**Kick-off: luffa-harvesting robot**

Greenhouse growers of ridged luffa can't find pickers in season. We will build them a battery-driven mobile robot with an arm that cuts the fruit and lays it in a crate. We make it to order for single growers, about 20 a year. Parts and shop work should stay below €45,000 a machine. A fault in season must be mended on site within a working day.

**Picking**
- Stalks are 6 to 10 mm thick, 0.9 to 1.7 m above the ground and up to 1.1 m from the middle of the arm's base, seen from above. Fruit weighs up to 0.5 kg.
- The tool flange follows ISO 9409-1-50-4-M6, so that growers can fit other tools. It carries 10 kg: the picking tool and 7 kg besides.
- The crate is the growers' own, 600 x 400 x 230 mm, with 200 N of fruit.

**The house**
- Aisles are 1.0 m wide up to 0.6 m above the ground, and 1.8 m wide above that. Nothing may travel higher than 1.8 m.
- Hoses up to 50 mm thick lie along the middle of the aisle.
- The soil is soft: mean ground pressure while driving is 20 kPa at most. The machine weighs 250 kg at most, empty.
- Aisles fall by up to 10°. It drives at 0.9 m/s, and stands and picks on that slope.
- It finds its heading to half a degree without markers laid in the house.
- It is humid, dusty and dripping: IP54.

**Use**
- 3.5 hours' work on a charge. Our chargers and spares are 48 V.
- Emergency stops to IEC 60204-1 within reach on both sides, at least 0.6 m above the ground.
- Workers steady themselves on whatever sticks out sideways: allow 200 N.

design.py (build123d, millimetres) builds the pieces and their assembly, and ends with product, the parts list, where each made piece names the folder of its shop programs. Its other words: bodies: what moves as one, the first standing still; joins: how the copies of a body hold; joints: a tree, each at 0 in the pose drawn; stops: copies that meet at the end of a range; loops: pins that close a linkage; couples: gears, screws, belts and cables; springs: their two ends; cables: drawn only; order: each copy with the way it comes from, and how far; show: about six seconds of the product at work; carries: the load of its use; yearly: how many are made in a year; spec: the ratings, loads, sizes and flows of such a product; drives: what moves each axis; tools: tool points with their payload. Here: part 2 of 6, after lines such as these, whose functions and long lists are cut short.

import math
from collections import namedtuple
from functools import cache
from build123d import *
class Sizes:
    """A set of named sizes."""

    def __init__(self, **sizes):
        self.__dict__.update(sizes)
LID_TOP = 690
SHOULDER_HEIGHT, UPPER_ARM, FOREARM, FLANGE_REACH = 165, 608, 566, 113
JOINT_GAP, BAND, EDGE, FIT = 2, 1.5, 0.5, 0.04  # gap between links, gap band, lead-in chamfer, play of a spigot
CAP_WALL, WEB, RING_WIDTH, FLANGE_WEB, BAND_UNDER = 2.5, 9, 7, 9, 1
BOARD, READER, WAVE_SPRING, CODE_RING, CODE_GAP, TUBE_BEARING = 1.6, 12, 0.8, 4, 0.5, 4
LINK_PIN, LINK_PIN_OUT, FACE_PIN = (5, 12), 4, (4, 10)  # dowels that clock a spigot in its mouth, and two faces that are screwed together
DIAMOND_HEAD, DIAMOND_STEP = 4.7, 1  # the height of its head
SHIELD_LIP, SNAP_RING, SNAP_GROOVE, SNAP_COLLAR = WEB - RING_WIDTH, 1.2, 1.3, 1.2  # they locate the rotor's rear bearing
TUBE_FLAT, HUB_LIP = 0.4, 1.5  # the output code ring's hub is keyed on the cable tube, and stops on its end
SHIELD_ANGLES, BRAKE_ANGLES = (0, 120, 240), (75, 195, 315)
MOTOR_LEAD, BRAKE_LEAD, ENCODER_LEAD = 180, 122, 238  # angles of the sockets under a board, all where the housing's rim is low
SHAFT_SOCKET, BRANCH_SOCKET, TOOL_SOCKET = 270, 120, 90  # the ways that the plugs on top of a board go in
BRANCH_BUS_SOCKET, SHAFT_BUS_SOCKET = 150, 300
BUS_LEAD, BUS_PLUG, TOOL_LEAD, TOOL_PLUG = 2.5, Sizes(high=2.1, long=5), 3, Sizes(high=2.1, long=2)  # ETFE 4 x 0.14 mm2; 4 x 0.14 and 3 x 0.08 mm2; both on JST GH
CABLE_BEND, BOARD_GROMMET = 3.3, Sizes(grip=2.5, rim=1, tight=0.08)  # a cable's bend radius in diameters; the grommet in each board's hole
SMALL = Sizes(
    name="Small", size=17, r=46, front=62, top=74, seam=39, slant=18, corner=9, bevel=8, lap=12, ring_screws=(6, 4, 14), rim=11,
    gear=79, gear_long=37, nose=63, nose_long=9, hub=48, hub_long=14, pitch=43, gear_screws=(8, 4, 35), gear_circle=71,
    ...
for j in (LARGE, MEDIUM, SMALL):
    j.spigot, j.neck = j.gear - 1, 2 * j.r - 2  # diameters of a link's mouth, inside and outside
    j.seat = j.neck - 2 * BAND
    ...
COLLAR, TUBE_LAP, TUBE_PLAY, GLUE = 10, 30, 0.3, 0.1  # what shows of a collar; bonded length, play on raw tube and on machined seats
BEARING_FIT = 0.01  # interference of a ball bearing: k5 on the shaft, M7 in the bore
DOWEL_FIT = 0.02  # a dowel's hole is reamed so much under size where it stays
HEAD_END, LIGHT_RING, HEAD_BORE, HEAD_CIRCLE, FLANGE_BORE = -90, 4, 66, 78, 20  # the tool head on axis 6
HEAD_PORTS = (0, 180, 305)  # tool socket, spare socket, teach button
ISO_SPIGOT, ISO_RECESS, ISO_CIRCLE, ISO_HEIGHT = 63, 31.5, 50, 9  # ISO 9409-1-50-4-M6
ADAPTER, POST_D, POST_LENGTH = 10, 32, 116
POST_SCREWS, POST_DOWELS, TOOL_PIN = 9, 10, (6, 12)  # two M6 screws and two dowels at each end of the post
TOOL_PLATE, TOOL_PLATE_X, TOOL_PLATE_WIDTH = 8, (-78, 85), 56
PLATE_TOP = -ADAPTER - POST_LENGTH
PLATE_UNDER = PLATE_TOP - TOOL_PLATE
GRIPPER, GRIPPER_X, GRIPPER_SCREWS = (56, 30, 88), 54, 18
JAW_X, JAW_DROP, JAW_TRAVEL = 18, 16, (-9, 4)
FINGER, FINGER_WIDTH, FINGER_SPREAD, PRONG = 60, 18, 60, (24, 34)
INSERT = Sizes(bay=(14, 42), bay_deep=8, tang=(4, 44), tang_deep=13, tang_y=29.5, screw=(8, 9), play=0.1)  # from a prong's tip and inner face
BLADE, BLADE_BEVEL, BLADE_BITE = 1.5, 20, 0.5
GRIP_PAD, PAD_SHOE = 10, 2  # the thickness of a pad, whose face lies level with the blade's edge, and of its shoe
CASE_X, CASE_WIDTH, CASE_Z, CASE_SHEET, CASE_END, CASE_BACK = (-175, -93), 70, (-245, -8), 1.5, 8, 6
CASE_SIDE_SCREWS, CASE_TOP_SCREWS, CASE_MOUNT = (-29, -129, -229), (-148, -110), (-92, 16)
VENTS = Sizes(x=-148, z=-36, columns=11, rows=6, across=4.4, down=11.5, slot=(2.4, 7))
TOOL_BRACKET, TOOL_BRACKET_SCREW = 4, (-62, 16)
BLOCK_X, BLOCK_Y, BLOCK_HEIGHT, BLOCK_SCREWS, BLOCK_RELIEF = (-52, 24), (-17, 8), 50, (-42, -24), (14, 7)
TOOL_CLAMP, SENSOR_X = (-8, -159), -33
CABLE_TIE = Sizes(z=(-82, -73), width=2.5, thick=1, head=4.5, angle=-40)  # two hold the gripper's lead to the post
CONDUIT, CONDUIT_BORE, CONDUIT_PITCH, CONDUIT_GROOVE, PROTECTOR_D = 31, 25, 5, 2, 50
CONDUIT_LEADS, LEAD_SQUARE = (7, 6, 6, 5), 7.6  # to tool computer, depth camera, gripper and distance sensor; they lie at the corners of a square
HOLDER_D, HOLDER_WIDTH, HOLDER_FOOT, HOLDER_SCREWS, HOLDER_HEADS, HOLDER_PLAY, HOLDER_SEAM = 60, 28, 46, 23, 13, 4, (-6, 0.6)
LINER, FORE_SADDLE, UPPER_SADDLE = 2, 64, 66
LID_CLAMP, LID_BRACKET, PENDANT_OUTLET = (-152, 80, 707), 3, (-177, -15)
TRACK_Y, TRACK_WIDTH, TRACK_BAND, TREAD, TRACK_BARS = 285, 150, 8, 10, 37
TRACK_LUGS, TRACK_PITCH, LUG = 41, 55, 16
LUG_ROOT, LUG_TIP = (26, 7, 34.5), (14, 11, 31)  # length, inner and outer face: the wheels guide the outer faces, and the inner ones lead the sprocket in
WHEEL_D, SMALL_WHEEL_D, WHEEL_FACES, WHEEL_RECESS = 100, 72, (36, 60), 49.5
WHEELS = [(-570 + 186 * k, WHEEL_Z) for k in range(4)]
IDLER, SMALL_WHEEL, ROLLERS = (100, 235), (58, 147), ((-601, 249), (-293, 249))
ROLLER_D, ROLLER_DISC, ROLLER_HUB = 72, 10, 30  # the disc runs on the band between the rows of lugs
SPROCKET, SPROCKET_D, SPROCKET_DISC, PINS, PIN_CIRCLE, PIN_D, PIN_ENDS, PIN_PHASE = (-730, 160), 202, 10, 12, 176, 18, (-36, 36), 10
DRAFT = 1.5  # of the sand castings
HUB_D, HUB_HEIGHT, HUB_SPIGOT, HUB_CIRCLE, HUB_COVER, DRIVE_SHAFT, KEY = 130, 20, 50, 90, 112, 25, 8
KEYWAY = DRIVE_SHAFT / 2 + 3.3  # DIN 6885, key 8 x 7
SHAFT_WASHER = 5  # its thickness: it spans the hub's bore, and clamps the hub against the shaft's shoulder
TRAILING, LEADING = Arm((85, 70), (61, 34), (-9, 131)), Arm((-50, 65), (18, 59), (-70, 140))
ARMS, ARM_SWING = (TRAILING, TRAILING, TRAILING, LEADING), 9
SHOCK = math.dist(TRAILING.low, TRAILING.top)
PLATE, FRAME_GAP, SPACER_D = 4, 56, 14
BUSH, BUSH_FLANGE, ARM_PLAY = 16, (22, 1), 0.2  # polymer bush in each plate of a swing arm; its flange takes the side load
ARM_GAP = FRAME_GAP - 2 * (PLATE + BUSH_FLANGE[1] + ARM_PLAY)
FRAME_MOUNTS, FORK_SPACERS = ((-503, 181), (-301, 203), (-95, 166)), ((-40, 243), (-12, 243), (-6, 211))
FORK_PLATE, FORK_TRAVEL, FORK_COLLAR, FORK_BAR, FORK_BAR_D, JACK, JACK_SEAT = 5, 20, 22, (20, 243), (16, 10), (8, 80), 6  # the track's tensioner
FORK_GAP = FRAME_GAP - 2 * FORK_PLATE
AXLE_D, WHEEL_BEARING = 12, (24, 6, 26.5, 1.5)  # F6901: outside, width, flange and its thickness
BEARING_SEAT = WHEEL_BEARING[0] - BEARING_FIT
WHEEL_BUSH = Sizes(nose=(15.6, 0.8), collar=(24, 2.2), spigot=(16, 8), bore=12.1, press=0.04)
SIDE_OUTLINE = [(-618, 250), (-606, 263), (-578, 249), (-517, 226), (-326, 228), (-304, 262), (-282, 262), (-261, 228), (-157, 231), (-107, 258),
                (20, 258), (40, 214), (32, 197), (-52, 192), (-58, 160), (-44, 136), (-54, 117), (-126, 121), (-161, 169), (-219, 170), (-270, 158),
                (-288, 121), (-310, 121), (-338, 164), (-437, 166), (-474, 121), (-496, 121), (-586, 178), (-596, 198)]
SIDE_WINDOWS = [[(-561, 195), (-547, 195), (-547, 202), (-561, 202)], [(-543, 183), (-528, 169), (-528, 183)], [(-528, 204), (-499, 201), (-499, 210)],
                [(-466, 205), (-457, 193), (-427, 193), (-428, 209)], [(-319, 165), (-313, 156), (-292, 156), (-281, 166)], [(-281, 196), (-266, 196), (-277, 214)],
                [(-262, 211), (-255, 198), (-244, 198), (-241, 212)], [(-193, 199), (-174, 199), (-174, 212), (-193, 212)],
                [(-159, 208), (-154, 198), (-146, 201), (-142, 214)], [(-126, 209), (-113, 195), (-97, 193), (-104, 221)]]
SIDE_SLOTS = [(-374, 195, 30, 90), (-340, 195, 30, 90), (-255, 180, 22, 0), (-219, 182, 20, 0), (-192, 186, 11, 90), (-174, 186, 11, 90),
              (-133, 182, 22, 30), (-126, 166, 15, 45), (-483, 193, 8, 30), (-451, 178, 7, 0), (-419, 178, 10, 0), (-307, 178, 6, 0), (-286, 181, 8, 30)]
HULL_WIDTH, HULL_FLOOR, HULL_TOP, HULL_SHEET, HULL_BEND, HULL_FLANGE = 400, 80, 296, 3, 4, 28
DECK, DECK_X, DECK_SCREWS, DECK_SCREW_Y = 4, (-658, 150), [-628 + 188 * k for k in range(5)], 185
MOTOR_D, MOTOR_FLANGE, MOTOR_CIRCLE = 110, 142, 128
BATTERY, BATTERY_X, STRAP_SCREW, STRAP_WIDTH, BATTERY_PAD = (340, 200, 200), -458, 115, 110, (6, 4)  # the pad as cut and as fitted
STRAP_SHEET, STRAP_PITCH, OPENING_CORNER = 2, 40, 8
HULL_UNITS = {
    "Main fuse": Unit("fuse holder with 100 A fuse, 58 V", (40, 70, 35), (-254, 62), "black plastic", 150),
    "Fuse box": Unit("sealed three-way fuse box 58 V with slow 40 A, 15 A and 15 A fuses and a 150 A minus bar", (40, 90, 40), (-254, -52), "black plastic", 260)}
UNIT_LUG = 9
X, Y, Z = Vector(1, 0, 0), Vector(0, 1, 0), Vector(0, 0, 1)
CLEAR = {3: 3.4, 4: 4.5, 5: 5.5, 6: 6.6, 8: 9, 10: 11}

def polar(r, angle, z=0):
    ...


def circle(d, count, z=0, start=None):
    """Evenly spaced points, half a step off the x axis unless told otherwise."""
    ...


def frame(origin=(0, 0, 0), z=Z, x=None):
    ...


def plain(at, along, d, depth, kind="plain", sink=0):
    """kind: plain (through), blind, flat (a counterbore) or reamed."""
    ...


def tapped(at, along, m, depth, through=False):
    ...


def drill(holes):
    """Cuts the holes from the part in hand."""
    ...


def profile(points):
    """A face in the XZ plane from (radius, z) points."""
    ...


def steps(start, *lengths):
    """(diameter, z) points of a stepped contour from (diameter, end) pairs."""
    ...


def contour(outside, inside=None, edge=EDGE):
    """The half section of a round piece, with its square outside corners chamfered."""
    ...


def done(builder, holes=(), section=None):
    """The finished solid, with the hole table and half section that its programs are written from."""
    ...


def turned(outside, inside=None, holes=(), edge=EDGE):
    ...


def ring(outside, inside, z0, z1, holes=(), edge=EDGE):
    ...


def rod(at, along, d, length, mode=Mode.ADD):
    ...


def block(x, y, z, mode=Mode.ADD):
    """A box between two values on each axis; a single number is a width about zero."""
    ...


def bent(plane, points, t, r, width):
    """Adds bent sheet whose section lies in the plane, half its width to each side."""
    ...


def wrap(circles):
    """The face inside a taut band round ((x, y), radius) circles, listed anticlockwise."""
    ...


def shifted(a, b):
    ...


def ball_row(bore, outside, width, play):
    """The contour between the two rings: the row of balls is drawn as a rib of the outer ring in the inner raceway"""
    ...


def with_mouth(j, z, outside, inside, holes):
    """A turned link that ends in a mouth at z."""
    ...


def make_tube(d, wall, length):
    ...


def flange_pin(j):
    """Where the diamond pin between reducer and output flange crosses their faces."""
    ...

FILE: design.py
def tube_flat_start(j):
    return j.z_output_ring - CODE_GAP - j.z_tube


def shaft_flats(j):
    """Where the flats lie that drive the wave generator, and the brake disc and the motor's code ring."""
    return (j.z_web - 10, j.z_web - 1), (j.z_brake + SNAP_GROOVE + SNAP_COLLAR, j.z_reader + CODE_RING)


def make_rotor_shaft(j):
    """The rear bearing's inner ring lies between a shoulder and a snap ring."""
    (front, rear), seat = shaft_flats(j), j.shaft + BEARING_FIT
    outside = steps(front[0], (j.shaft_end, front[1]), (seat, j.z_front_bearing + RING_WIDTH), (j.rotor_seat, j.z_stator + 1.5), (j.rotor_seat + 3, j.z_stator + 3),
                    (j.rotor_seat, j.z_rear_bearing), (seat, rear[0]), (j.shaft_end, rear[1]))
    section = contour(outside, steps(front[0], (j.bore, rear[1])), 0.3)
    with BuildPart() as shaft:
        revolve(profile(section), Axis.Z)
        add(ring(j.rotor_seat, j.shaft_end, j.z_brake, j.z_brake + SNAP_GROOVE, edge=0), mode=Mode.SUBTRACT)
        for span in (front, rear):
            block((j.shaft_end / 2 - j.flat, j.shaft), j.shaft, span, Mode.SUBTRACT)
    return done(shaft, section=section)


def make_snap_ring(j):
    """Without lugs, so that it clears the brake."""
    with BuildPart() as snap:
        add(ring(j.rotor_seat, j.shaft_end, 0, SNAP_RING, edge=0))
        block((0, j.shaft), 3, (0, SNAP_RING), Mode.SUBTRACT)
    return snap.part


def make_wave_spring(j):
    """Preloads the sliding front bearing against the rear one. Its waves are drawn as a plain ring of its fitted height"""
    return ring(j.bearing - 0.6, j.bearing - 6, 0, WAVE_SPRING, edge=0)


def make_end_shield(j):
    """Carries the brake and the board's spacers, and locates the rotor: the rear bearing's outer ring is clamped between its lip and the brake's face.
    So the wave generator's thrust, 210 N at most, meets a shoulder either way, at any temperature."""
    z = j.z_brake
    holes = [plain(polar(j.shield_circle / 2, a, z), -Z, CLEAR[j.shield_screw[0]], WEB) for a in SHIELD_ANGLES]
    holes += [tapped(polar(j.brake_circle / 2, a, z), -Z, 3, WEB, True) for a in BRAKE_ANGLES]
    holes += [tapped(polar(j.cap_circle / 2, a, z), -Z, 3, WEB, True) for a in j.cap_angles]
    holes += [plain(polar(j.lead_circle / 2, MOTOR_LEAD, z), -Z, j.lead_hole, WEB)]  # the motor's plug passes
    return turned(steps(j.z_shield, (j.room - j.play, z)), steps(j.z_shield, (j.bearing - 4, j.z_rear_bearing), (j.bearing - BEARING_FIT, z)), holes)


def gear_bolt_holes(j):
    return [plain(p, Z, CLEAR[j.gear_screws[1]], j.gear_long) for p in circle(j.gear_circle, j.gear_screws[0], j.z_out + j.nose_long)]


def gear_output_holes(j):
    return [tapped(p, Z, j.out_screws[1], j.hub_long, True) for p in circle(j.out_circle, j.out_screws[0], j.z_out)]


def make_roller_outer(j):
    return turned(steps(j.z_out + 1, (j.nose, j.z_out + j.nose_long), (j.gear - FIT, j.z_out + j.hub_long + 5)), steps(j.z_out + 1, (j.hub + 0.4, j.z_out + j.hub_long + 5)), gear_bolt_holes(j))


def make_roller_inner(j):
    return ring(j.hub, j.pilot, j.z_out, j.z_out + j.hub_long, gear_output_holes(j) + [plain(flange_pin(j), Z, FACE_PIN[0], FACE_PIN[1] / 2, "reamed")])


def make_circular_spline(j):
    start = j.z_out + j.hub_long + 5
    return turned(steps(start, (j.gear - FIT, j.z_web)), steps(start, (j.pitch + 6, j.z_web - 10), (j.pitch + 0.4, j.z_web)), gear_bolt_holes(j))


def make_flexspline(j):
    start = j.z_out + j.hub_long
    return turned(steps(start, (j.pitch - 1, j.z_web - 10), (j.pitch, j.z_web - 1)), steps(start, (j.pilot, start + 2), (j.pitch - 2.4, j.z_web - 1)), edge=0)


def flat_bore(d, flat, z0, z1):
    with BuildPart(mode=Mode.PRIVATE) as bore:
        rod((0, 0, z0), Z, d + FIT, z1 - z0)
        block((d / 2 - flat + FIT, d), d, (z0, z1), Mode.SUBTRACT)
    return bore.part


def make_wave_generator(j):
    z0, z1 = shaft_flats(j)[0]
    with BuildPart() as cam:
        with BuildSketch(Plane.XY.offset(z0)):
            Ellipse(j.pitch / 2 - 1.4, j.pitch / 2 - 2)
        extrude(amount=z1 - z0 - 0.5)
        add(flat_bore(j.shaft_end, j.flat, z0, z1), mode=Mode.SUBTRACT)
        front = z0 - 1 - j.seal[1]
        add(turned(steps(front, (j.shaft + 8, z0)), steps(front, (j.seal[0], z0 - 1), (j.tube[0] + 2, z0))))  # the hub stops on the shaft's end and seats the lip seal
    return cam.part


def make_lip_seal(j):
    """Keeps the gear's grease out of the hollow shaft, the brake and the encoders; its lip is drawn as fitted."""
    (outside, width), r = j.seal, j.tube[0] / 2
    back = shaft_flats(j)[0][0] - 1
    front = back - width
    with BuildPart() as seal:
        revolve(profile([(outside / 2, front), (outside / 2, back), (r + 0.8, back), (r, front + 0.8), (r, front + 0.3), (r + 0.7, front + 0.3), (r + 1.4, back - 1),
                         (outside / 2 - 1, back - 1), (outside / 2 - 1, front)]), Axis.Z)
    return seal.part


def make_stator(j):
    outside, bore, length = j.stator
    return ring(outside, bore, j.z_stator, j.z_stator + length, edge=1)


def make_rotor(j):
    return ring(j.stator[1] - 1, j.rotor_seat + GLUE, j.z_stator + 3, j.z_shield - 3)


def brake_holes(j):
    return [plain(polar(j.brake_circle / 2, a, j.z_brake), Z, CLEAR[3], j.brake[1] + READER) for a in BRAKE_ANGLES]


def make_brake(j):
    z = j.z_brake
    return turned(steps(z, (j.brake[0], j.z_reader)), steps(z, (j.shaft + 8, z + 3), (j.brake_circle - 6, z + 7), (j.shaft + 8, j.z_reader)), brake_holes(j))


def make_brake_disc(j):
    z = j.z_brake
    with BuildPart() as disc:
        revolve(profile(contour(steps(z + 2.8, (j.shaft + 6, z + 3.3), (j.brake_circle - 7, z + 6.7), (j.shaft + 6, z + 12)), edge=0)), Axis.Z)
        add(flat_bore(j.shaft_end, j.flat, z, z + 12), mode=Mode.SUBTRACT)
    return disc.part


def make_encoder_reader(j):
    """Its hub seats the bearing at the cable tube's rear end, which centres it on the code rings."""
    z, seat, d = j.z_reader, j.z_tube_bearing + TUBE_BEARING, j.tube_bearing[1]
    inside = steps(z, (j.brake_circle - 6, j.z_tube_bearing), (d - BEARING_FIT, seat), (d - 2, j.z_hub_end))
    return turned(steps(z, (j.brake[0], z + READER), (d + 4, j.z_hub_end)), inside, brake_holes(j), 0.2)


def make_motor_encoder_ring(j):
    """Its rim is one unbroken track. It is keyed by the shaft's flat and bonded, with its lip on the shaft's end."""
    z = j.z_motor_ring
    with BuildPart() as code:
        add(ring(j.brake_circle - 8, j.bore, z, z + CODE_RING, edge=0.2))
        add(flat_bore(j.shaft_end, j.flat, z, shaft_flats(j)[1][1]), mode=Mode.SUBTRACT)
    return code.part


def make_output_encoder_ring(j):
    """Its rim is one unbroken track. Its hub is keyed and bonded on the cable tube and carries the bearing; the lip stops on the tube's end, and is its rounded mouth."""
    z, hub, (d, wall) = j.z_output_ring, j.tube_bearing[0], j.tube
    with BuildPart() as code:
        add(turned(steps(z, (j.brake_circle - 8, z + CODE_RING), (hub + 1.8, j.z_tube_bearing), (hub, j.z_hub_end)), steps(z, (d - 2 * wall, j.z_hub_end)), edge=0))
        fillet(code.edges().group_by(Axis.Z)[-1].sort_by(SortBy.RADIUS)[0], HUB_LIP - 0.3)
        add(flat_bore(d, TUBE_FLAT, z, j.z_tube_end), mode=Mode.SUBTRACT)
    return code.part


def board_bore(j):
    return j.tube[0] + 1


Lead = namedtuple("Lead", "d foot angle reach high")  # where it rises past a board; the way and the length from there to its socket's mouth; its height there


def lead_mouth(lead):
    return lead.foot + polar(lead.reach, lead.angle)


def arch(d, high):
    """The radius of a lead's arch over the grommet, and its slope in radians down to a plug so high."""
    r = CABLE_BEND * d
    return r, math.acos(1 - (r - BOARD - high) / (2 * r))


def arched(d, foot, angle, plug):
    r, slope = arch(d, plug.high)
    return Lead(d, Vector(*foot), angle, r * (1 + 2 * math.sin(slope)) + plug.long, plug.high)


def shaft_leads(j):
    """The two cores and the bus lead that come out of the hollow shaft."""
    h = j.in_shaft
    return [*(arched(h.core, (s * h.pitch / 2, 0.4 * h.pitch), SHAFT_SOCKET, h) for s in (-1, 1)), arched(BUS_LEAD, (0.75 * h.pitch, -0.3 * h.pitch), SHAFT_BUS_SOCKET, BUS_PLUG)]


def branch_leads(j):
    """Those that come from the branch, through the board's notch."""
    h, middle = j.in_branch, X * j.climb[1]
    cores = [Lead(h.core, middle + polar(s * h.pitch / 2, BRANCH_SOCKET - 90), BRANCH_SOCKET, h.reach, h.high) for s in (-1, 1)]
    return [*cores, Lead(BUS_LEAD, middle - Vector(0.4, 0.9) * h.pitch, BRANCH_BUS_SOCKET, 2.1 * h.pitch, BUS_PLUG.high)]


def tool_lead():
    """The last joint's shaft carries only this one."""
    return arched(TOOL_LEAD, polar(-4, TOOL_SOCKET), TOOL_SOCKET, TOOL_PLUG)


def make_board_grommet(j, leads):
    """Lines the board's hole. Its floor grips each lead, so that the twist stays in the cable tube and off the plugs; z = 0 is the board's underside."""
    hole, grip, rim = board_bore(j), BOARD_GROMMET.grip, BOARD_GROMMET.rim
    with BuildPart() as body:
        add(turned(steps(-grip, (hole + 2 * rim, 0), (hole + BOARD_GROMMET.tight, BOARD), (hole + 2 * rim, BOARD + rim)), edge=0.3))
        rod((0, 0, 0), Z, hole - 2 * rim, BOARD + rim, Mode.SUBTRACT)
        for lead in leads:
            rod(lead.foot, -Z, lead.d, grip, Mode.SUBTRACT)
    return body.part


def make_drive_board(j):
    half = 1.4 * j.in_branch.pitch  # of the notch through which the harness climbs
    with BuildPart() as board:
        with BuildSketch():
            Circle(j.board_d / 2)
            Circle(board_bore(j) / 2, mode=Mode.SUBTRACT)
            with Locations((j.climb[1] - half + j.r / 2, 0)):
                RectangleRounded(j.r, 2 * half, half / 2, mode=Mode.SUBTRACT)
            with Locations([polar(j.cap_circle / 2, a) for a in j.cap_angles]):
                Circle(1.6, mode=Mode.SUBTRACT)
            for x, y in j.pegs:  # of the motor's socket
                with Locations((x, -y), (x, y)):
                    Circle(1.5, mode=Mode.SUBTRACT)
        extrude(amount=BOARD)
    return done(board)


# ================================================================ arm: tool head, in the frame of axis 6
HEAD_SCREWS, HEAD_PIN = circle(HEAD_CIRCLE, 4, start=60), polar(HEAD_CIRCLE / 2, 105)
PORT_Z, PORT_NECK = (HEAD_END + SMALL.z_mouth - SMALL.lap) / 2, (SMALL.neck - HEAD_BORE) / 2
FLANGE_TOP, FLANGE_STEP = HEAD_END - LIGHT_RING, ISO_HEIGHT - FLANGE_REACH
ISO_SCREWS, ISO_PIN = circle(ISO_CIRCLE, 4), Vector(ISO_CIRCLE / 2, 0)


def make_tool_head():
    j = SMALL
    holes = [tapped(p + Z * FLANGE_TOP, Z, 4, 12) for p in HEAD_SCREWS] + [plain(HEAD_PIN + Z * FLANGE_TOP, Z, FACE_PIN[0] - DOWEL_FIT, FACE_PIN[1] / 2, "reamed")]
    holes += [tapped(polar(j.neck / 2, a, PORT_Z), polar(-1, a), 8, PORT_NECK + 0.5, True) for a in HEAD_PORTS]
    outside = steps(FLANGE_TOP, (j.seat, HEAD_END), (j.neck, j.z_mouth - j.lap), (j.seat, j.z_mouth))
    return with_mouth(j, j.z_mouth, outside, steps(FLANGE_TOP, (HEAD_BORE, j.z_mouth - j.lap), (j.spigot, j.z_mouth)), holes)


def make_light_ring():
    """The white band that seals the seam where the flange seats on the head. It bears no load, and has no lamp behind it"""
    return ring(SMALL.neck - BAND_UNDER, SMALL.seat - BAND_UNDER, 0, LIGHT_RING, edge=0)


def make_tool_flange():
    """Face to ISO 9409-1-50-4-M6."""
    face = -FLANGE_REACH
    holes = [tapped(p + Z * face, Z, 6, 10) for p in ISO_SCREWS] + [plain(ISO_PIN + Z * face, Z, 6, 7, "reamed"), plain(HEAD_PIN + Z * FLANGE_TOP, -Z, FACE_PIN[0], FACE_PIN[1] / 2, "reamed")]
    holes += [plain(p + Z * FLANGE_STEP, Z, 8, 4.5, "flat") for p in HEAD_SCREWS] + [plain(p + Z * (FLANGE_STEP + 4.5), Z, CLEAR[4], FLANGE_TOP - FLANGE_STEP - 4.5) for p in HEAD_SCREWS]
    outside = steps(face, (ISO_SPIGOT, FLANGE_STEP), (SMALL.neck, FLANGE_TOP), (HEAD_BORE - FIT, HEAD_END + 2))
    return turned(outside, steps(face, (ISO_RECESS, face + 6.2), (FLANGE_BORE, HEAD_END + 2)), holes)


def make_flange_plug():
    """Shuts the flange's bore"""
    return turned(steps(0, (FLANGE_BORE - 1, 2), (FLANGE_BORE + 0.6, 4), (FLANGE_BORE - 1, 6), (FLANGE_BORE + 0.6, 8), (FLANGE_BORE + 4, 10)), edge=0)


def make_port(d, length):
    """A panel socket or button with an M8 neck."""
    return turned(steps(-PORT_NECK, (8, 0), (d, length)), edge=0.8)


# ================================================================ tool, all in the flange's frame
POST_HOLES, POST_PINS = [Vector(0, s * POST_SCREWS) for s in (-1, 1)], [Vector(s * POST_DOWELS, 0) for s in (-1, 1)]
GRIPPER_HOLES = [Vector(GRIPPER_X + s * GRIPPER_SCREWS, 0) for s in (-1, 1)]
BRACKET_HOLES = [Vector(TOOL_BRACKET_SCREW[0], s * TOOL_BRACKET_SCREW[1]) for s in (-1, 1)]
BLOCK_HOLES = [Vector(x, sum(BLOCK_Y) / 2) for x in BLOCK_SCREWS]
CASE_MOUNTS = [Vector(CASE_X[1], s * CASE_MOUNT[1], CASE_MOUNT[0]) for s in (-1, 1)]
CASE_INSIDE = CASE_WIDTH - 2 * CASE_SHEET
CASE_ROOM = (CASE_X[0] + CASE_SHEET, CASE_X[1] - CASE_BACK)
CASE_MID = sum(CASE_ROOM) / 2
CASE_LEAD, CASE_LEAD_HOLE = -40, 22
VENT_SPOTS = [(VENTS.x + c * VENTS.across, VENTS.z - (r + c % 2 / 2) * VENTS.down) for c in range(VENTS.columns) for r in range(VENTS.rows)]
JAW_TOP = PLATE_UNDER - GRIPPER[2]


def make_tool_adapter():
    holes = [plain(p - Z * ADAPTER, Z, 11, 6, "flat") for p in ISO_SCREWS] + [plain(p + Z * (6 - ADAPTER), Z, CLEAR[6], ADAPTER - 6) for p in ISO_SCREWS]
    holes += [plain(ISO_PIN - Z * ADAPTER, Z, TOOL_PIN[0] - DIAMOND_STEP - DOWEL_FIT, ADAPTER, "reamed")]
    holes += [plain(p + Z * 5, -Z, 10.5, 6.5, "flat") for p in POST_HOLES] + [plain(p - Z * 1.5, -Z, CLEAR[6], ADAPTER - 1.5) for p in POST_HOLES]
    holes += [plain(p - Z * ADAPTER, Z, TOOL_PIN[0], TOOL_PIN[1] / 2, "reamed") for p in POST_PINS]
    return turned(steps(-ADAPTER, (ISO_SPIGOT + 1, 0), (ISO_RECESS - FIT, 5)), holes=holes)


def make_tool_post():
    ends = ((-ADAPTER, -Z), (PLATE_TOP, Z))
    holes = [tapped(p + Z * z, d, 6, 14) for p in POST_HOLES for z, d in ends]
    holes += [plain(p + Z * z, d, TOOL_PIN[0] - DOWEL_FIT, TOOL_PIN[1] / 2, "reamed") for p in POST_PINS for z, d in ends]
    return turned(steps(PLATE_TOP, (POST_D, -ADAPTER)), holes=holes)


def make_tool_plate():
    holes = [plain(p + Z * PLATE_TOP, -Z, CLEAR[5], TOOL_PLATE) for p in GRIPPER_HOLES + BLOCK_HOLES]
    holes += [plain(p + Z * PLATE_TOP, -Z, CLEAR[6], TOOL_PLATE) for p in POST_HOLES] + [plain(p + Z * PLATE_TOP, -Z, TOOL_PIN[0], TOOL_PLATE, "reamed") for p in POST_PINS]
    holes += [tapped(p + Z * PLATE_TOP, -Z, 5, TOOL_PLATE, True) for p in BRACKET_HOLES]
    with BuildPart() as plate:
        with BuildSketch(Plane.XY.offset(PLATE_UNDER)):
            with Locations((sum(TOOL_PLATE_X) / 2, 0)):
                RectangleRounded(TOOL_PLATE_X[1] - TOOL_PLATE_X[0], TOOL_PLATE_WIDTH, 4)
        extrude(amount=TOOL_PLATE)
        drill(holes)
    return done(plate, holes)


def make_camera_bracket():
    with BuildPart() as bracket:
        bent(Plane.XZ, [(CASE_X[1], CASE_MOUNT[0] + 12), (CASE_X[1], PLATE_TOP), (TOOL_BRACKET_SCREW[0] + 10, PLATE_TOP)], TOOL_BRACKET, 5, TOOL_PLATE_WIDTH)
        drill([plain(p, X, CLEAR[5], TOOL_BRACKET) for p in CASE_MOUNTS] + [plain(p + Z * PLATE_TOP, Z, CLEAR[5], TOOL_BRACKET) for p in BRACKET_HOLES])
    return done(bracket)


def case_screws():
    """Heads on the two covers: into the back plate, then into the top plate."""
    spots = [(CASE_X[1] - CASE_BACK / 2, z) for z in CASE_SIDE_SCREWS] + [(x, CASE_Z[1] - CASE_END / 2 - 6) for x in CASE_TOP_SCREWS]
    return [(Vector(x, s * CASE_WIDTH / 2, z), Y * s) for x, z in spots for s in (-1, 1)]


def make_camera_cover(side):
    """One half of the case's sheet; the halves meet on its narrow face"""
    half = CASE_WIDTH / 2
    with BuildPart() as cover:
        bent(Plane.XY.offset(sum(CASE_Z) / 2), [(CASE_X[1] + 1, side * half), (CASE_X[0], side * half), (CASE_X[0], side * 0.1)][::side], CASE_SHEET, 4, CASE_Z[1] - CASE_Z[0])
        with BuildSketch(Plane.XZ):
            with Locations(VENT_SPOTS):
                SlotOverall(VENTS.slot[1], VENTS.slot[0], rotation=90)
        extrude(amount=CASE_WIDTH, both=True, mode=Mode.SUBTRACT)
        drill([plain(p, -n, CLEAR[3], CASE_SHEET + 0.1) for p, n in case_screws() if n.Y == side])
    return done(cover)


CASE_FLOOR_SCREWS = [Vector(CASE_X[1], s * 22, CASE_Z[0] + CASE_END / 2) for s in (-1, 1)]
TOOL_COMPUTER = Sizes(size=(22, 56, 84), z=-140, screws=(-172, -150))
DEPTH_CAMERA = Sizes(size=(58, 44, 52), x=-142, screws=24, window=(34, 28), aerial=(-140, -27))


def make_camera_back():
    holes = [tapped(p - n * CASE_SHEET, -n, 3, 8) for p, n in case_screws()[:6]] + [tapped(p, -X, 5, CASE_BACK, True) for p in CASE_MOUNTS]
    holes += [plain(p, -X, CLEAR[4], CASE_BACK) for p in CASE_FLOOR_SCREWS] + [plain((CASE_X[1], 0, z), -X, CLEAR[4], CASE_BACK) for z in TOOL_COMPUTER.screws]
    with BuildPart() as back:
        block((CASE_X[1] - CASE_BACK, CASE_X[1]), CASE_INSIDE, CASE_Z)
        rod((CASE_X[1], 0, CASE_LEAD), -X, CASE_LEAD_HOLE, CASE_BACK, Mode.SUBTRACT)
        drill(holes)
    return done(back, holes)


def case_end(z):
    with BuildSketch(Plane.XY.offset(z), mode=Mode.PRIVATE) as outline:
        with Locations((CASE_MID + 0.1, 0)):
            Rectangle(CASE_ROOM[1] - CASE_ROOM[0] - 0.2, CASE_INSIDE)
        fillet(outline.vertices().group_by(Axis.X)[0], 4.5)
    return outline.sketch


def make_camera_top():
    holes = [tapped(p - n * CASE_SHEET, -n, 3, 8) for p, n in case_screws()[6:]]
    with BuildPart() as top:
        extrude(case_end(CASE_Z[1] - 6 - CASE_END), amount=CASE_END)
        drill(holes)
    return done(top, holes)


def make_camera_floor():
    c = DEPTH_CAMERA
    holes = [tapped(p - X * CASE_BACK, -X, 4, 9) for p in CASE_FLOOR_SCREWS] + [tapped((*c.aerial, CASE_Z[0]), Z, 6, CASE_END, True)]
    holes += [plain((c.x + s * c.screws, 0, CASE_Z[0]), Z, CLEAR[4], CASE_END) for s in (-1, 1)]
    with BuildPart() as floor:
        extrude(case_end(CASE_Z[0]), amount=CASE_END)
        with BuildSketch(Plane.XY.offset(CASE_Z[0])):
            with Locations((c.x, 0)):
                RectangleRounded(*c.window, 5)
        extrude(amount=CASE_END, mode=Mode.SUBTRACT)
        drill(holes)
    return done(floor, holes)


DEPTH_CAMERA_HOLES = [tapped((DEPTH_CAMERA.x + s * DEPTH_CAMERA.screws, 0, CASE_Z[0] + CASE_END), Z, 4, 10) for s in (-1, 1)]
TOOL_COMPUTER_HOLES = [tapped((CASE_ROOM[1], 0, z), -X, 4, 8) for z in TOOL_COMPUTER.screws]


def make_depth_camera():
    c, z = DEPTH_CAMERA, CASE_Z[0] + CASE_END
    with BuildPart() as camera:
        block((c.x - c.size[0] / 2, c.x + c.size[0] / 2), c.size[1], (z, z + c.size[2]))
        fillet(camera.edges().filter_by(Axis.Z), 4)
        for x in (-9, 9):
            rod((c.x + x, 0, z), -Z, 14, 4)
        drill(DEPTH_CAMERA_HOLES)
    return camera.part


def make_tool_computer():
    (deep, wide, high), z = TOOL_COMPUTER.size, TOOL_COMPUTER.z
    with BuildPart() as computer:
        block((CASE_ROOM[1] - deep, CASE_ROOM[1]), wide, (z - high / 2, z + high / 2))
        block((CASE_ROOM[1] - deep - 10, CASE_ROOM[1] - deep), 40, (z, z + 40))
        rod((CASE_ROOM[1] - deep - 10, 0, z + 20), X, 36, 6, Mode.SUBTRACT)
        drill(TOOL_COMPUTER_HOLES)
    return computer.part


def make_aerial():
    return turned([*steps(-80, (4, -6), (9, 0), (6, CASE_END))], edge=0.5)

def make_clamp_block():
    holes = [tapped(p + Z * PLATE_UNDER, -Z, 5, 12) for p in BLOCK_HOLES] + [tapped((SENSOR_X, sum(BLOCK_Y) / 2, PLATE_UNDER - BLOCK_HEIGHT), Z, 8, 10)]
    holes += [tapped((TOOL_CLAMP[0] + s * HOLDER_SCREWS, BLOCK_Y[0], TOOL_CLAMP[1]), Y, 5, 12) for s in (-1, 1)]
    with BuildPart() as clamp:
        block(BLOCK_X, BLOCK_Y, (PLATE_UNDER - BLOCK_HEIGHT, PLATE_UNDER))
        block(BLOCK_RELIEF[0], BLOCK_Y, (PLATE_UNDER - BLOCK_RELIEF[1], PLATE_UNDER), Mode.SUBTRACT)
        drill(holes)
    return done(clamp, holes)


def make_distance_sensor():
    return turned(steps(-55, (28, -25), (12, 0), (8, 8)), edge=1)


def make_lead_coupler():
    with BuildPart() as coupler:
        block(15, 11, 18)
        chamfer(coupler.edges(), 1)
        rod((0, 0, -9), Z, 6, 18, Mode.SUBTRACT)
    return coupler.part


TIED_LEAD = polar((POST_D + CONDUIT_LEADS[2]) / 2, CABLE_TIE.angle)


def make_cable_tie():
    t = CABLE_TIE
    loop = lambda grow: wrap([((0, 0), POST_D / 2 + grow), ((TIED_LEAD.X, TIED_LEAD.Y), CONDUIT_LEADS[2] / 2 + grow)])
    with BuildPart() as tie:
        extrude(loop(t.thick) - loop(0), amount=t.width / 2, both=True)
        block(t.head, (POST_D / 2, POST_D / 2 + t.head), t.head)
    return tie.part


GRIPPER_THREADS = [tapped(p + Z * PLATE_UNDER, -Z, 5, 10) for p in GRIPPER_HOLES]
JAW_THREADS = [tapped((JAW_X + 4, s * 6, JAW_TOP - JAW_DROP + 4), -X, 3, 8, True) for s in (-1, 1)]


def make_gripper_body():
    with BuildPart() as body:
        block((GRIPPER_X - GRIPPER[0] / 2, GRIPPER_X + GRIPPER[0] / 2), GRIPPER[1], (JAW_TOP, PLATE_UNDER))
        chamfer(body.edges().filter_by(Axis.Z), 1.5)
        block((GRIPPER_X - 26, GRIPPER_X + 26), 24.2, (JAW_TOP + 3, JAW_TOP + 9.2), Mode.SUBTRACT)
        block((GRIPPER_X - 26, GRIPPER_X + 26), 20.2, (JAW_TOP, JAW_TOP + 3), Mode.SUBTRACT)
        rod((GRIPPER_X + GRIPPER[0] / 2, 0, PLATE_UNDER - 12), X, 10, 8)
        drill(GRIPPER_THREADS)
    return body.part


def make_gripper_jaw():
    """About the gripper's middle; its rack runs in the body beside the other jaw's."""
    with BuildPart() as jaw:
        block((JAW_X - 4, JAW_X + 4), 20, (JAW_TOP - JAW_DROP, JAW_TOP + 2.9))
        block((JAW_X - 4, JAW_X + 4), (0.2, 10), (JAW_TOP, JAW_TOP + 4))
        block((-6, JAW_X + 4), (0.2, 12), (JAW_TOP + 3.1, JAW_TOP + 9.1))
        drill(JAW_THREADS)
    return jaw.part


FINGER_FACE, FINGER_TIP = JAW_X - FINGER_WIDTH / 2, JAW_TOP - 1 - JAW_DROP - FINGER
TIP_SCREWS = [(Vector(FINGER_FACE + INSERT.screw[0], s * (PRONG[1] - 1), FINGER_TIP + INSERT.screw[1]), Y * s) for s in (-1, 1)]


def make_finger(cutter):
    """The stalk lies across two prongs. Each has a bay and a slot for an insert: the one on the cutter's side of y cuts the stalk, the other holds it."""
    top, inner, tip = JAW_TOP - 1, FINGER_FACE, FINGER_TIP
    (root, side), slot = PRONG, BLADE / 2 + INSERT.play
    with BuildPart() as finger:
        with BuildSketch(Plane.YZ.offset(inner)) as fork:
            Polygon((-14, top), (-side, top - 22), (-side, tip), (-root, tip), (2 - root, top - 34), (0, top - 22),
                    (root - 2, top - 34), (root, tip), (side, tip), (side, top - 22), (14, top), align=None)
            fillet(fork.vertices(), 2)
        extrude(amount=FINGER_WIDTH + 4, dir=X)
        with BuildSketch(Plane.XZ):
            with BuildLine():
                Polyline((inner + FINGER_WIDTH - 2, tip - 1), (inner + BLADE_BITE, tip - 1), (inner + BLADE_BITE, top + 1), (inner + FINGER_WIDTH, top + 1), (inner + FINGER_WIDTH, top - JAW_DROP))
                ThreePointArc((inner + FINGER_WIDTH, top - JAW_DROP), (inner + FINGER_WIDTH + 3, top - 38), (inner + FINGER_WIDTH - 2, tip - 1))
            make_face()
        extrude(amount=FINGER_SPREAD, both=True, mode=Mode.INTERSECT)
        block((inner, JAW_X + 4), 20.6, (JAW_TOP - JAW_DROP - 0.3, top), Mode.SUBTRACT)
        for at, out in TIP_SCREWS:
            s = out.Y
            block((inner, inner + (INSERT.bay_deep if s == cutter else GRIP_PAD + PAD_SHOE)), (s * (root - 3), s * side), [tip + z for z in INSERT.bay], Mode.SUBTRACT)
            block((inner, inner + INSERT.tang_deep), (s * INSERT.tang_y - slot, s * INSERT.tang_y + slot), [tip + z for z in INSERT.tang], Mode.SUBTRACT)
            for low, high in ((20, 31), (33, 38), (40, 50)):
                block((JAW_X + 1, JAW_X + 7), (s * (side - 1.5), s * side), (tip + low, tip + high), Mode.SUBTRACT)
            rod(at, out, 6, 2, Mode.SUBTRACT)
            rod(at, -out, 3.1, side - INSERT.tang_y - 1, Mode.SUBTRACT)
            rod(at, -out, 2.2, side - root + 1, Mode.SUBTRACT)
        drill([plain(h.at, X, CLEAR[3], FINGER_WIDTH) for h in JAW_THREADS])
    return done(finger)


def insert_place(side):
    """An insert is drawn flat: x into the prong from its inner face, y up from its tip, z = 0 in the middle of its slot."""
    return frame((FINGER_FACE, side * INSERT.tang_y, FINGER_TIP), -Y, X)


def tang(front):
    """Adds the flat part of an insert. It bears on the slot's floor, and the screw in the prong's tip keeps it in."""
    with BuildSketch(Plane.XY.offset(-BLADE / 2), mode=Mode.PRIVATE) as outline:
        with Locations(((front + INSERT.tang_deep) / 2, sum(INSERT.tang) / 2)):
            Rectangle(INSERT.tang_deep - front, INSERT.tang[1] - INSERT.tang[0] - 2 * INSERT.play)
        with Locations(INSERT.screw):
            Circle(1.6, mode=Mode.SUBTRACT)
    extrude(outline.sketch, amount=BLADE)


def make_blade():
    """Its edge meets the anvil as the jaws close. Stalks of 6, 8 and 10 mm take some 38, 50 and 62 N"""
    run = BLADE / math.tan(math.radians(BLADE_BEVEL))
    with BuildPart() as blade:
        tang(0)
        with BuildSketch(Plane.XZ):
            Polygon((0, -BLADE / 2), (run, BLADE / 2), (0, BLADE / 2), align=None)
        extrude(amount=FINGER, both=True, mode=Mode.SUBTRACT)
    return done(blade)


def bay_block(front, back):
    block((front, back), (INSERT.bay[0] + INSERT.play, INSERT.bay[1] - INSERT.play), 2 * (PRONG[1] - INSERT.tang_y))


def make_anvil():
    """It fills its bay"""
    with BuildPart() as anvil:
        tang(BLADE_BITE)
        bay_block(0, INSERT.bay_deep)
    return done(anvil)


def make_pad_shoe():
    """It lies on the floor of the deep bay"""
    with BuildPart() as shoe:
        tang(INSERT.screw[0] / 2)
        bay_block(GRIP_PAD, GRIP_PAD + PAD_SHOE)
        block((0, GRIP_PAD), (INSERT.bay[0], INSERT.tang[1]), FINGER_WIDTH, Mode.SUBTRACT)
    return done(shoe)


def make_grip_pad():
    """Firm sponge, 150 kPa at 25%. A pair meets as the blade meets the anvil, and holds a fruit of 0.5 kg by a wet stub of 6 to 10 mm"""
    with BuildPart() as pad:
        bay_block(0, GRIP_PAD)
    return done(pad)


@cache
def make_conduit_holder(play):
    """The conduit runs along z; the foot is at x = -HOLDER_FOOT. With play the conduit slides through a smooth funnel; without, it is gripped."""
    r, waist = HOLDER_D / 2, (CONDUIT + play) / 2
    with BuildPart() as holder:
        with BuildSketch() as outline:
            Circle(r)
            with Locations((-HOLDER_FOOT / 2 - 2, 0)):
                Rectangle(HOLDER_FOOT - 4, HOLDER_D - 2)
            with Locations((8, r + 1)):
                RectangleRounded(14, 14, 4)
            Circle(waist, mode=Mode.SUBTRACT)
            with Locations((HOLDER_SEAM[0], -r), (HOLDER_SEAM[0], r)):  # where its halves meet
                Rectangle(HOLDER_SEAM[1], 4, mode=Mode.SUBTRACT)
        extrude(amount=HOLDER_WIDTH / 2, both=True)
        for s in (-1, 1):
            revolve(profile([(0, 0), (waist - 3 + play / 2, 0), (waist + 4, s * HOLDER_WIDTH / 2), (0, s * HOLDER_WIDTH / 2)]), Axis.Z, mode=Mode.SUBTRACT)
            drill([plain((-HOLDER_FOOT, s * HOLDER_SCREWS, 0), X, CLEAR[5], HOLDER_FOOT + r)])
            rod((HOLDER_HEADS, s * HOLDER_SCREWS, 0), X, 9.4, r, Mode.SUBTRACT)
    return done(holder)


def saddle_holes(height):
    return [tapped((height, s * HOLDER_SCREWS, 0), -X, 5, 7, True) for s in (-1, 1)]


def make_band_clamp(tube, height, turn):
    """Worm-drive band with a saddle, round a tube along z; turn places the worm."""
    r = tube / 2 + LINER
    with BuildPart() as clamp:
        rod((0, 0, -8), Z, 2 * r + 1.6, 16)
        bent(Plane.XY, [(r - 14, -30), (height, -30), (height, 30), (r - 14, 30)], 1.5, 1.5, 26)
        for s in (-1, 1):
            rod((height - 1, s * HOLDER_SCREWS, 0), -X, 7, 6)
        with BuildPart() as worm:
            block((r, r + 12), 26, 16)
            block((r + 1, r + 11), 24, 14, Mode.SUBTRACT)
            block((r + 10, r + 12), 12, 6, Mode.SUBTRACT)
            rod((r + 7, -13, 0), Y, 4, 30)
            rod((r + 7, 13, 0), Y, 9, 4)
            worm.part = Rot(0, 0, turn) * worm.part
        rod((0, 0, -20), Z, 2 * r, 40, Mode.SUBTRACT)
        drill(saddle_holes(height))
    return clamp.part


def make_clamp_liner(tube):
    return ring(tube + 2 * LINER, tube, -15, 15, edge=0)


def make_conduit_protector():
    with BuildPart() as protector:
        Sphere(PROTECTOR_D / 2)
        block(PROTECTOR_D + 2, PROTECTOR_D + 2, HOLDER_WIDTH, Mode.INTERSECT)
        rod((0, 0, -HOLDER_WIDTH), Z, CONDUIT, 2 * HOLDER_WIDTH, Mode.SUBTRACT)
    return protector.part


def stations(run, step):
    """Planes at even steps along a run of (point, direction), none twisted against the last."""
    path = Wire([Edge.make_spline([a, b], tangents=[u, v]) for (a, u), (b, v) in zip(run, run[1:])])
    count, across, planes = round(path.length / step), Vector(1, 1, 1), []
    for k in range(count + 1):
        along = path.tangent_at(k / count)
        across = (across - along * across.dot(along)).normalized()
        planes.append(Plane(path.position_at(k / count), across, along))
    return planes


def make_conduit(run):
    """Corrugated outside: a groove at every third station."""
    planes = stations(run, CONDUIT_PITCH / 3)
    rings = [Edge.make_circle(CONDUIT / 2 - CONDUIT_GROOVE * (k % 3 == 2), plane) for k, plane in enumerate(planes)]
    rings += [Edge.make_circle(CONDUIT_BORE / 2, plane) for plane in [*planes[:-1:6], planes[-1]][::-1]]
    return Solid(Shell([Face.make_surface_from_curves(a, b) for a, b in zip(rings, rings[1:] + rings[:1])])).fix()


LID_BRACKET_Y = LID_CLAMP[1] + HOLDER_FOOT
LID_BRACKET_SCREWS = [Vector(LID_CLAMP[0] + s * 20, LID_BRACKET_Y + 24, LID_TOP) for s in (-1, 1)]


def make_lid_bracket():
    y, (x, _, z) = LID_BRACKET_Y, LID_CLAMP
    holes = [plain((x + s * HOLDER_SCREWS, y, z), Y, CLEAR[5], LID_BRACKET) for s in (-1, 1)]
    with BuildPart() as bracket:
        bent(Plane.YZ.offset(x), [(y, z + 14), (y, LID_TOP), (y + 33, LID_TOP)], LID_BRACKET, 4, HOLDER_D + 4)
        drill(holes + [plain(p, Z, CLEAR[5], LID_BRACKET) for p in LID_BRACKET_SCREWS])
    return done(bracket)


# ================================================================ carrier. Flat pieces are drawn in the side view; round ones about the track's middle
def spacer_spots():
    """Where the long spacers stand between the side plates: arm pivots, top eyes and rollers."""
    return [shifted(w, a.pivot) for w, a in zip(WHEELS, ARMS)] + [shifted(w, a.top) for w, a in zip(WHEELS, ARMS)] + list(ROLLERS)


def make_side_plate():
    with BuildPart() as plate:
        with BuildSketch() as outline:
            Polygon(*SIDE_OUTLINE[::-1], align=None)
            fillet(outline.vertices(), 6)
            for window in SIDE_WINDOWS:
                with BuildSketch(mode=Mode.SUBTRACT) as cut:
                    Polygon(*window, align=None)
                    fillet(cut.vertices(), 1.5)
            for x, z, length, angle in SIDE_SLOTS:
                with Locations((x, z)):
                    SlotOverall(length, 4.5, rotation=angle, mode=Mode.SUBTRACT)
            with Locations(spacer_spots() + list(FORK_SPACERS)):
                Circle(CLEAR[8] / 2, mode=Mode.SUBTRACT)
            with Locations(list(FRAME_MOUNTS)):
                Circle(CLEAR[10] / 2, mode=Mode.SUBTRACT)
        extrude(amount=PLATE)
    return done(plate)


def make_swing_arm(arm):
    """About its wheel's axle."""
    lobes = [((0, 0), 19), (arm.low, 12), (arm.pivot, 14)]
    holes = [plain((0, 0, PLATE), -Z, BEARING_SEAT, PLATE, "reamed"), plain((*arm.pivot, PLATE), -Z, BUSH, PLATE, "reamed")]
    with BuildPart() as plate:
        extrude(wrap(lobes), amount=PLATE, dir=Z)
        drill(holes + [plain((*arm.low, PLATE), -Z, CLEAR[8], PLATE)])
    return done(plate, holes)


def make_pivot_bush():
    """z = 0 is the arm plate's inner face"""
    d, thick = BUSH_FLANGE
    return turned(steps(0, (BUSH + 0.04, PLATE), (d, PLATE + thick)), steps(0, (SPACER_D + 0.03, PLATE + thick)), edge=0.2)


def make_idler_fork(face):
    """Carries the idler and the small wheel. The jack bolt slides it on its slots, and the side plates then clamp it. face: the side of z that is outside."""
    rear, front, low = FORK_SPACERS
    half, sunk = FORK_TRAVEL / 2, FRAME_GAP / 2 - ARM_GAP / 2 - PLATE
    axles = [Vector(*p, face * FORK_PLATE / 2) for p in (IDLER, SMALL_WHEEL)]
    holes = [plain(p, -Z * face, BEARING_SEAT, FORK_PLATE, "reamed") for p in axles] + [plain(p, -Z * face, WHEEL_BEARING[2] + 0.5, sunk, "flat") for p in axles]
    with BuildPart() as plate:
        with BuildSketch():
            add(wrap([(shifted(rear, (-half, 0)), 15), (shifted(low, (-half, 0)), 15), (shifted(low, (half, 0)), 15), (IDLER, 19), (FORK_BAR, 15)]))
            add(wrap([(shifted(low, (34, 2)), 13), (SMALL_WHEEL, 18)]))
            with Locations(((rear[0] + front[0]) / 2, rear[1])):
                SlotCenterToCenter(front[0] - rear[0] + FORK_TRAVEL, SPACER_D + 0.3, mode=Mode.SUBTRACT)
            with Locations(low):
                SlotCenterToCenter(FORK_TRAVEL, SPACER_D + 0.3, mode=Mode.SUBTRACT)
            with Locations(FORK_BAR):
                Circle(FORK_BAR_D[1] / 2 + 0.1, mode=Mode.SUBTRACT)
        extrude(amount=FORK_PLATE / 2, both=True)
        drill(holes)
    return done(plate, holes)


def make_spacer(length):
    holes = [tapped((0, 0, s * length / 2), -Z * s, 8, 14) for s in (-1, 1)]
    return turned(steps(-length / 2, (SPACER_D - 0.06, length / 2)), holes=holes)


def make_fork_spacer(nut=False):
    """Its necks stop short of the side plates, so that the screws squeeze the fork. The jack bolt passes through one, and is threaded in the next"""
    end, side = FRAME_GAP / 2 - 0.5, X * FORK_COLLAR / 2
    holes = [tapped((0, 0, s * end), -Z * s, 8, 14) for s in (-1, 1)]
    holes.append(tapped(-side, X, JACK[0], FORK_COLLAR, True) if nut else plain(-side, X, CLEAR[JACK[0]], FORK_COLLAR))
    return turned(steps(-end, (SPACER_D, -FORK_GAP / 2), (FORK_COLLAR, FORK_GAP / 2), (SPACER_D, end)), holes=holes)


def make_fork_bar():
    """Lies across the fork; the jack bolt's tip pushes in its seat"""
    (d, neck), end = FORK_BAR_D, FRAME_GAP / 2 - 0.5
    return turned(steps(-end, (neck, -FORK_GAP / 2), (d, FORK_GAP / 2), (neck, end)), holes=[plain(-X * d / 2, X, CLEAR[JACK[0]], d / 2 - JACK_SEAT, "flat")])


def make_hull_standoff():
    length = TRACK_Y - FRAME_GAP / 2 - PLATE - HULL_WIDTH / 2
    return turned(steps(0, (32, length)), holes=[tapped((0, 0, length), -Z, 10, length, True)])


def make_roller():
    end, half = FRAME_GAP / 2 - 0.5, ROLLER_DISC / 2
    return turned(steps(-end, (ROLLER_HUB, -half), (ROLLER_D, half), (ROLLER_HUB, end)), steps(-end, (SPACER_D + 0.5, end)), edge=1)


BEARING_FACE = ARM_GAP / 2 + PLATE + WHEEL_BEARING[3]
SLEEVE, WHEEL_HUB = 2 * (BEARING_FACE - WHEEL_BEARING[1]), BEARING_FACE + WHEEL_BUSH.nose[1] + WHEEL_BUSH.collar[1]
WHEEL_DISH = Sizes(inner=42, rim=9, deep=4, corner=3)


def make_mount_sleeve():
    return make_tube(17, 3, FRAME_GAP)


def make_axle_sleeve():
    return ring(WHEEL_BUSH.nose[0], WHEEL_BUSH.bore, 0, SLEEVE, edge=0.15)


def make_wheel_bush():
    """Pressed into the wheel up to its collar; its nose bears on the bearing's inner ring alone"""
    b, end = WHEEL_BUSH, WHEEL_HUB + WHEEL_BUSH.spigot[1]
    return turned(steps(BEARING_FACE, (b.nose[0], BEARING_FACE + b.nose[1]), (b.collar[0], WHEEL_HUB), (b.spigot[0] + b.press, end)), steps(BEARING_FACE, (b.bore, end)), edge=0.15)


def make_wheel(d):
    inner, outer = WHEEL_FACES
    outside = [(28, WHEEL_HUB), (36, inner), (d - 4, inner), (d, inner + 2), (d, outer - 2), (d - 4, outer)]
    section = contour(outside, steps(WHEEL_HUB, (WHEEL_BUSH.spigot[0], WHEEL_HUB + WHEEL_BUSH.spigot[1] + 0.5), (AXLE_D + 0.03, WHEEL_RECESS), (26, outer)), 0.4)
    dish = WHEEL_DISH
    with BuildPart() as wheel:
        revolve(profile(section), Axis.Z)
        with BuildSketch(Plane.XZ):
            with Locations(((dish.inner + d - 2 * wheel_rim(d)) / 4, outer)):
                RectangleRounded((d - dish.inner) / 2 - wheel_rim(d), 2 * dish.deep, dish.corner)
        revolve(axis=Axis.Z, mode=Mode.SUBTRACT)
    return done(wheel, section=section)


def wheel_rim(d):
    return WHEEL_DISH.rim if d == WHEEL_D else 5


def make_axle():
    """ISO 7379 shoulder screw 12 x 100, M10; the head bears at z = 0."""
    with BuildPart() as axle:
        revolve(profile(contour(steps(-116, (10, -100), (AXLE_D, 0), (18, 9)))), Axis.Z)
        with BuildSketch(Plane.XY.offset(9)):
            RegularPolygon(3, 6, major_radius=False)
        extrude(amount=-5, mode=Mode.SUBTRACT)
    return axle.part


def make_wheel_bearing_outer():
    d, width, flange, thick = WHEEL_BEARING
    return turned(steps(0, (d, width - thick), (flange, width)), ball_row(AXLE_D, d, width, 0.1), edge=0.3)


SHOCK_SEAT, SHOCK_TUBE, SPRING_D, SPRING_WIRE, SPRING_COILS = 18, 56, 36, 6, 8


def shock_stroke():
    """How far the shock absorber closes while a trailing arm swings through its range."""
    low = (Vector(*TRAILING.low) - Vector(*TRAILING.pivot)).rotate(Axis.Z, -ARM_SWING) + Vector(*TRAILING.pivot)
    return SHOCK - (Vector(*TRAILING.top) - low).length


def shock_eye(z, width):
    rod((0, -8, z), Y, 24, 16)
    rod((0, -width / 2, z), Y, 18, width)
    rod((0, -width / 2, z), Y, SPACER_D, width, Mode.SUBTRACT)


def make_shock_body():
    """The low eye is the origin, the top eye lies on z."""
    with BuildPart() as body:
        revolve(profile(contour(steps(SHOCK_TUBE, (20, SHOCK - SHOCK_SEAT), (38, SHOCK - SHOCK_SEAT + 4), (14, SHOCK - 9)))), Axis.Z)
        shock_eye(SHOCK, FRAME_GAP - 1)
        rod((0, 0, SHOCK_TUBE), Z, 8.1, 10, Mode.SUBTRACT)
        rod((0, 0, SHOCK_TUBE + 10), Z, 15.1, 30, Mode.SUBTRACT)
    return body.part


def make_shock_rod():
    with BuildPart() as piston:
        revolve(profile(contour(steps(9, (14, SHOCK_SEAT - 4), (38, SHOCK_SEAT), (18, SHOCK_TUBE - shock_stroke()), (8, SHOCK_TUBE + 10), (15, SHOCK_TUBE + 18)), edge=0)), Axis.Z)
        shock_eye(0, ARM_GAP - 1)
    return piston.part


def make_shock_spring():
    length, r = SHOCK - 2 * SHOCK_SEAT, (SPRING_D - SPRING_WIRE) / 2
    lead = length / SPRING_COILS
    path = Edge.make_helix(lead, length, r, center=(0, 0, SHOCK_SEAT))
    with BuildPart() as spring:
        add(Solid.sweep(Face(Wire.make_circle(SPRING_WIRE / 2, Plane(path @ 0, z_dir=path % 0))), path, is_frenet=True))
        block(50, 50, (SHOCK_SEAT, SHOCK - SHOCK_SEAT), Mode.INTERSECT)
    return spring.part


def track_path(grow=0):
    """Round sprocket, first and last road wheel, idler and first roller."""
    circles = [(SPROCKET, SPROCKET_D / 2), (WHEELS[0], WHEEL_D / 2), (WHEELS[-1], WHEEL_D / 2), (IDLER, WHEEL_D / 2), (ROLLERS[0], ROLLER_D / 2)]
    return wrap([(c, r + grow) for c, r in circles])


def along_track(count, grow):
    """Places at even steps round the track, x along it and y outward; the first lies between two sprocket pins."""
    line = track_path(grow).outer_wire()
    start = line.param_at_point(Vector(*SPROCKET) + polar(SPROCKET_D / 2 + grow, PIN_PHASE + 360 / PINS * 5.5))
    places = []
    for k in range(count):
        u = (start + k / count) % 1
        p, t = line.position_at(u), line.tangent_at(u)
        out = t.cross(Z) if t.cross(Z).dot(p - Vector(*FRAME_MOUNTS[1])) > 0 else Z.cross(t)
        places.append(frame(p, Z, out.cross(Z)))
    return places


def make_track():
    def prism(points, z0, z1):
        return Solid.extrude(Face(Wire.make_polygon([(*p, z0) for p in points])), Z * (z1 - z0))

    def lug_face(sizes, y, side):
        long, inner, outer = sizes
        return Wire.make_polygon([(x * long / 2, y, side * z) for x, z in ((-1, inner), (1, inner), (1, outer), (-1, outer))])

    half, cord = TRACK_WIDTH / 2, TRACK_BAND / 2
    lugs = [Solid.make_loft([lug_face(LUG_ROOT, 0.5 - cord, s), lug_face(LUG_TIP, -cord - LUG, s)], ruled=True) for s in (-1, 1)]
    bar = prism([(-7, -2), (7, -2), (4, TREAD), (-4, TREAD)], 1 - half, half - 1).fuse(prism([(-14, -3), (14, -3), (11, TREAD - 1), (-11, TREAD - 1)], -14, 14))
    studs = [Pos(0, 0, s * 44) * Rot(0, s * 35, 0) * prism([(-7, -4), (7, -4), (3, TREAD - 2), (-3, TREAD - 2)], -16, 16) for s in (-1, 1)]
    tread = along_track(2 * TRACK_BARS, TRACK_BAND)
    with BuildPart() as track:
        extrude(track_path(TRACK_BAND) - track_path(), amount=half, both=True)
        add([p * lug for p in along_track(TRACK_LUGS, cord) for lug in lugs] + [p * bar for p in tread[::2]] + [p * stud for p in tread[1::2] for stud in studs])
    return track.part


HUB_SCREWS = circle(HUB_CIRCLE, 6, start=40)
SHAFT_SHOULDER, SHAFT_END, HUB_TOP = -12, 14, SPROCKET_DISC / 2 + HUB_HEIGHT
WASHER_SEAT = SHAFT_END + 1


def sprocket_casting():
    """The disc, parted in the middle; the twelve pins that drive the track's lugs are cast on"""
    top, lean = SPROCKET_DISC / 2, math.tan(math.radians(DRAFT))
    low, high = PIN_ENDS
    with BuildPart() as casting:
        revolve(profile([(0, -top), (SPROCKET_D / 2 - top * lean, -top), (SPROCKET_D / 2, 0), (SPROCKET_D / 2 - top * lean, top), (0, top)]), Axis.Z)
        pin = Solid.revolve(profile([(0, low), (PIN_D / 2 + low * lean, low), (PIN_D / 2, 0), (PIN_D / 2 - high * lean, high), (0, high)]), 360, Axis.Z)
        add([Pos(p) * pin for p in circle(PIN_CIRCLE, PINS, 0, PIN_PHASE)])
        fillet([e for e in casting.edges().filter_by(GeomType.CIRCLE) if e.radius < PIN_D and abs(abs(e.arc_center.Z) - top) < 0.01], 1.5)
    return casting.part


def make_sprocket():
    top = SPROCKET_DISC / 2
    holes = [tapped(p + Z * top, -Z, 8, SPROCKET_DISC, True) for p in HUB_SCREWS]
    holes += [plain(p, -Z, 9, 8, "blind") for p in circle(PIN_CIRCLE, PINS, PIN_ENDS[1], PIN_PHASE)]
    with BuildPart() as sprocket:
        add(sprocket_casting())
        rod((0, 0, -top), Z, HUB_SPIGOT + 0.1, SPROCKET_DISC, Mode.SUBTRACT)
        drill(holes)
    return done(sprocket, holes)


def make_sprocket_hub():
    top = SPROCKET_DISC / 2
    holes = [plain(p + Z * HUB_TOP, -Z, CLEAR[8], HUB_HEIGHT) for p in HUB_SCREWS]
    outside = [*steps(SHAFT_SHOULDER, (HUB_SPIGOT, top), (HUB_D, HUB_TOP - 5)), (HUB_D - 10, HUB_TOP)]
    section = contour(outside, steps(SHAFT_SHOULDER, (DRIVE_SHAFT + 0.03, WASHER_SEAT), (38, HUB_TOP)))
    with BuildPart() as hub:
        revolve(profile(section), Axis.Z)
        block((0, KEYWAY), KEY + FIT, (SHAFT_SHOULDER, WASHER_SEAT), Mode.SUBTRACT)
        drill(holes)
    return done(hub, holes, section)


def make_hub_cover():
    with BuildPart() as cover:
        with BuildSketch(Plane.XY.offset(HUB_TOP)):
            Circle(HUB_COVER / 2)
            with Locations(HUB_SCREWS):
                Circle(CLEAR[8] / 2, mode=Mode.SUBTRACT)
        extrude(amount=3)
    return done(cover)


def make_shaft_washer():
    return ring(35, CLEAR[8], WASHER_SEAT, WASHER_SEAT + SHAFT_WASHER, edge=0)


HULL_FACE = HULL_WIDTH / 2 - TRACK_Y
MOTOR_SCREWS = circle(MOTOR_CIRCLE, 6)
DRIVE_SHAFT_HOLES = [tapped((0, 0, SHAFT_END), -Z, 8, 18)]


def make_gearmotor():
    outside = steps(HULL_FACE - 180, (MOTOR_D - 24, HULL_FACE - 140), (MOTOR_D - 6, HULL_FACE - 60), (MOTOR_D - 0.4, HULL_FACE), (MOTOR_FLANGE, HULL_FACE + 10), (80, SHAFT_SHOULDER - 6))
    return turned(outside, steps(HULL_FACE - 180, (0, HULL_FACE), (32.1, SHAFT_SHOULDER - 6)), [plain(p + Z * HULL_FACE, Z, CLEAR[6], 10) for p in MOTOR_SCREWS], 1)


def make_gearmotor_shaft():
    with BuildPart() as shaft:
        revolve(profile(contour(steps(HULL_FACE + 0.2, (32, SHAFT_SHOULDER), (DRIVE_SHAFT, SHAFT_END)))), Axis.Z)
        block((DRIVE_SHAFT / 2 - 4, DRIVE_SHAFT / 2 + 3), KEY, (SHAFT_SHOULDER + 2, SHAFT_END - 2))
        drill(DRIVE_SHAFT_HOLES)
    return shaft.part


def side_frame(side):
    """The side view on the track's middle plane: x along the carrier, y up, z toward the viewer."""
    return frame((0, side * TRACK_Y, 0), -Y, X)


def outward(side, at):
    """At a point of the side view, with z away from the hull."""
    return frame((at[0], side * TRACK_Y, at[1]), Y * side, X)


def unit_screws(unit, z):
    return [Vector(unit.at[0], unit.at[1] + s * (unit.size[1] / 2 + UNIT_LUG), z) for s in (-1, 1)]


FLOOR_TOP = HULL_FLOOR + HULL_SHEET
STRAP_SCREWS = [Vector(BATTERY_X + dx, s * STRAP_SCREW, FLOOR_TOP) for dx in (-STRAP_PITCH, STRAP_PITCH) for s in (-1, 1)]
FLOOR_STUDS = STRAP_SCREWS + [p for u in HULL_UNITS.values() for p in unit_screws(u, FLOOR_TOP)]
DECK_HOLES = [Vector(x, s * DECK_SCREW_Y, HULL_TOP) for x in DECK_SCREWS for s in (-1, 1)]
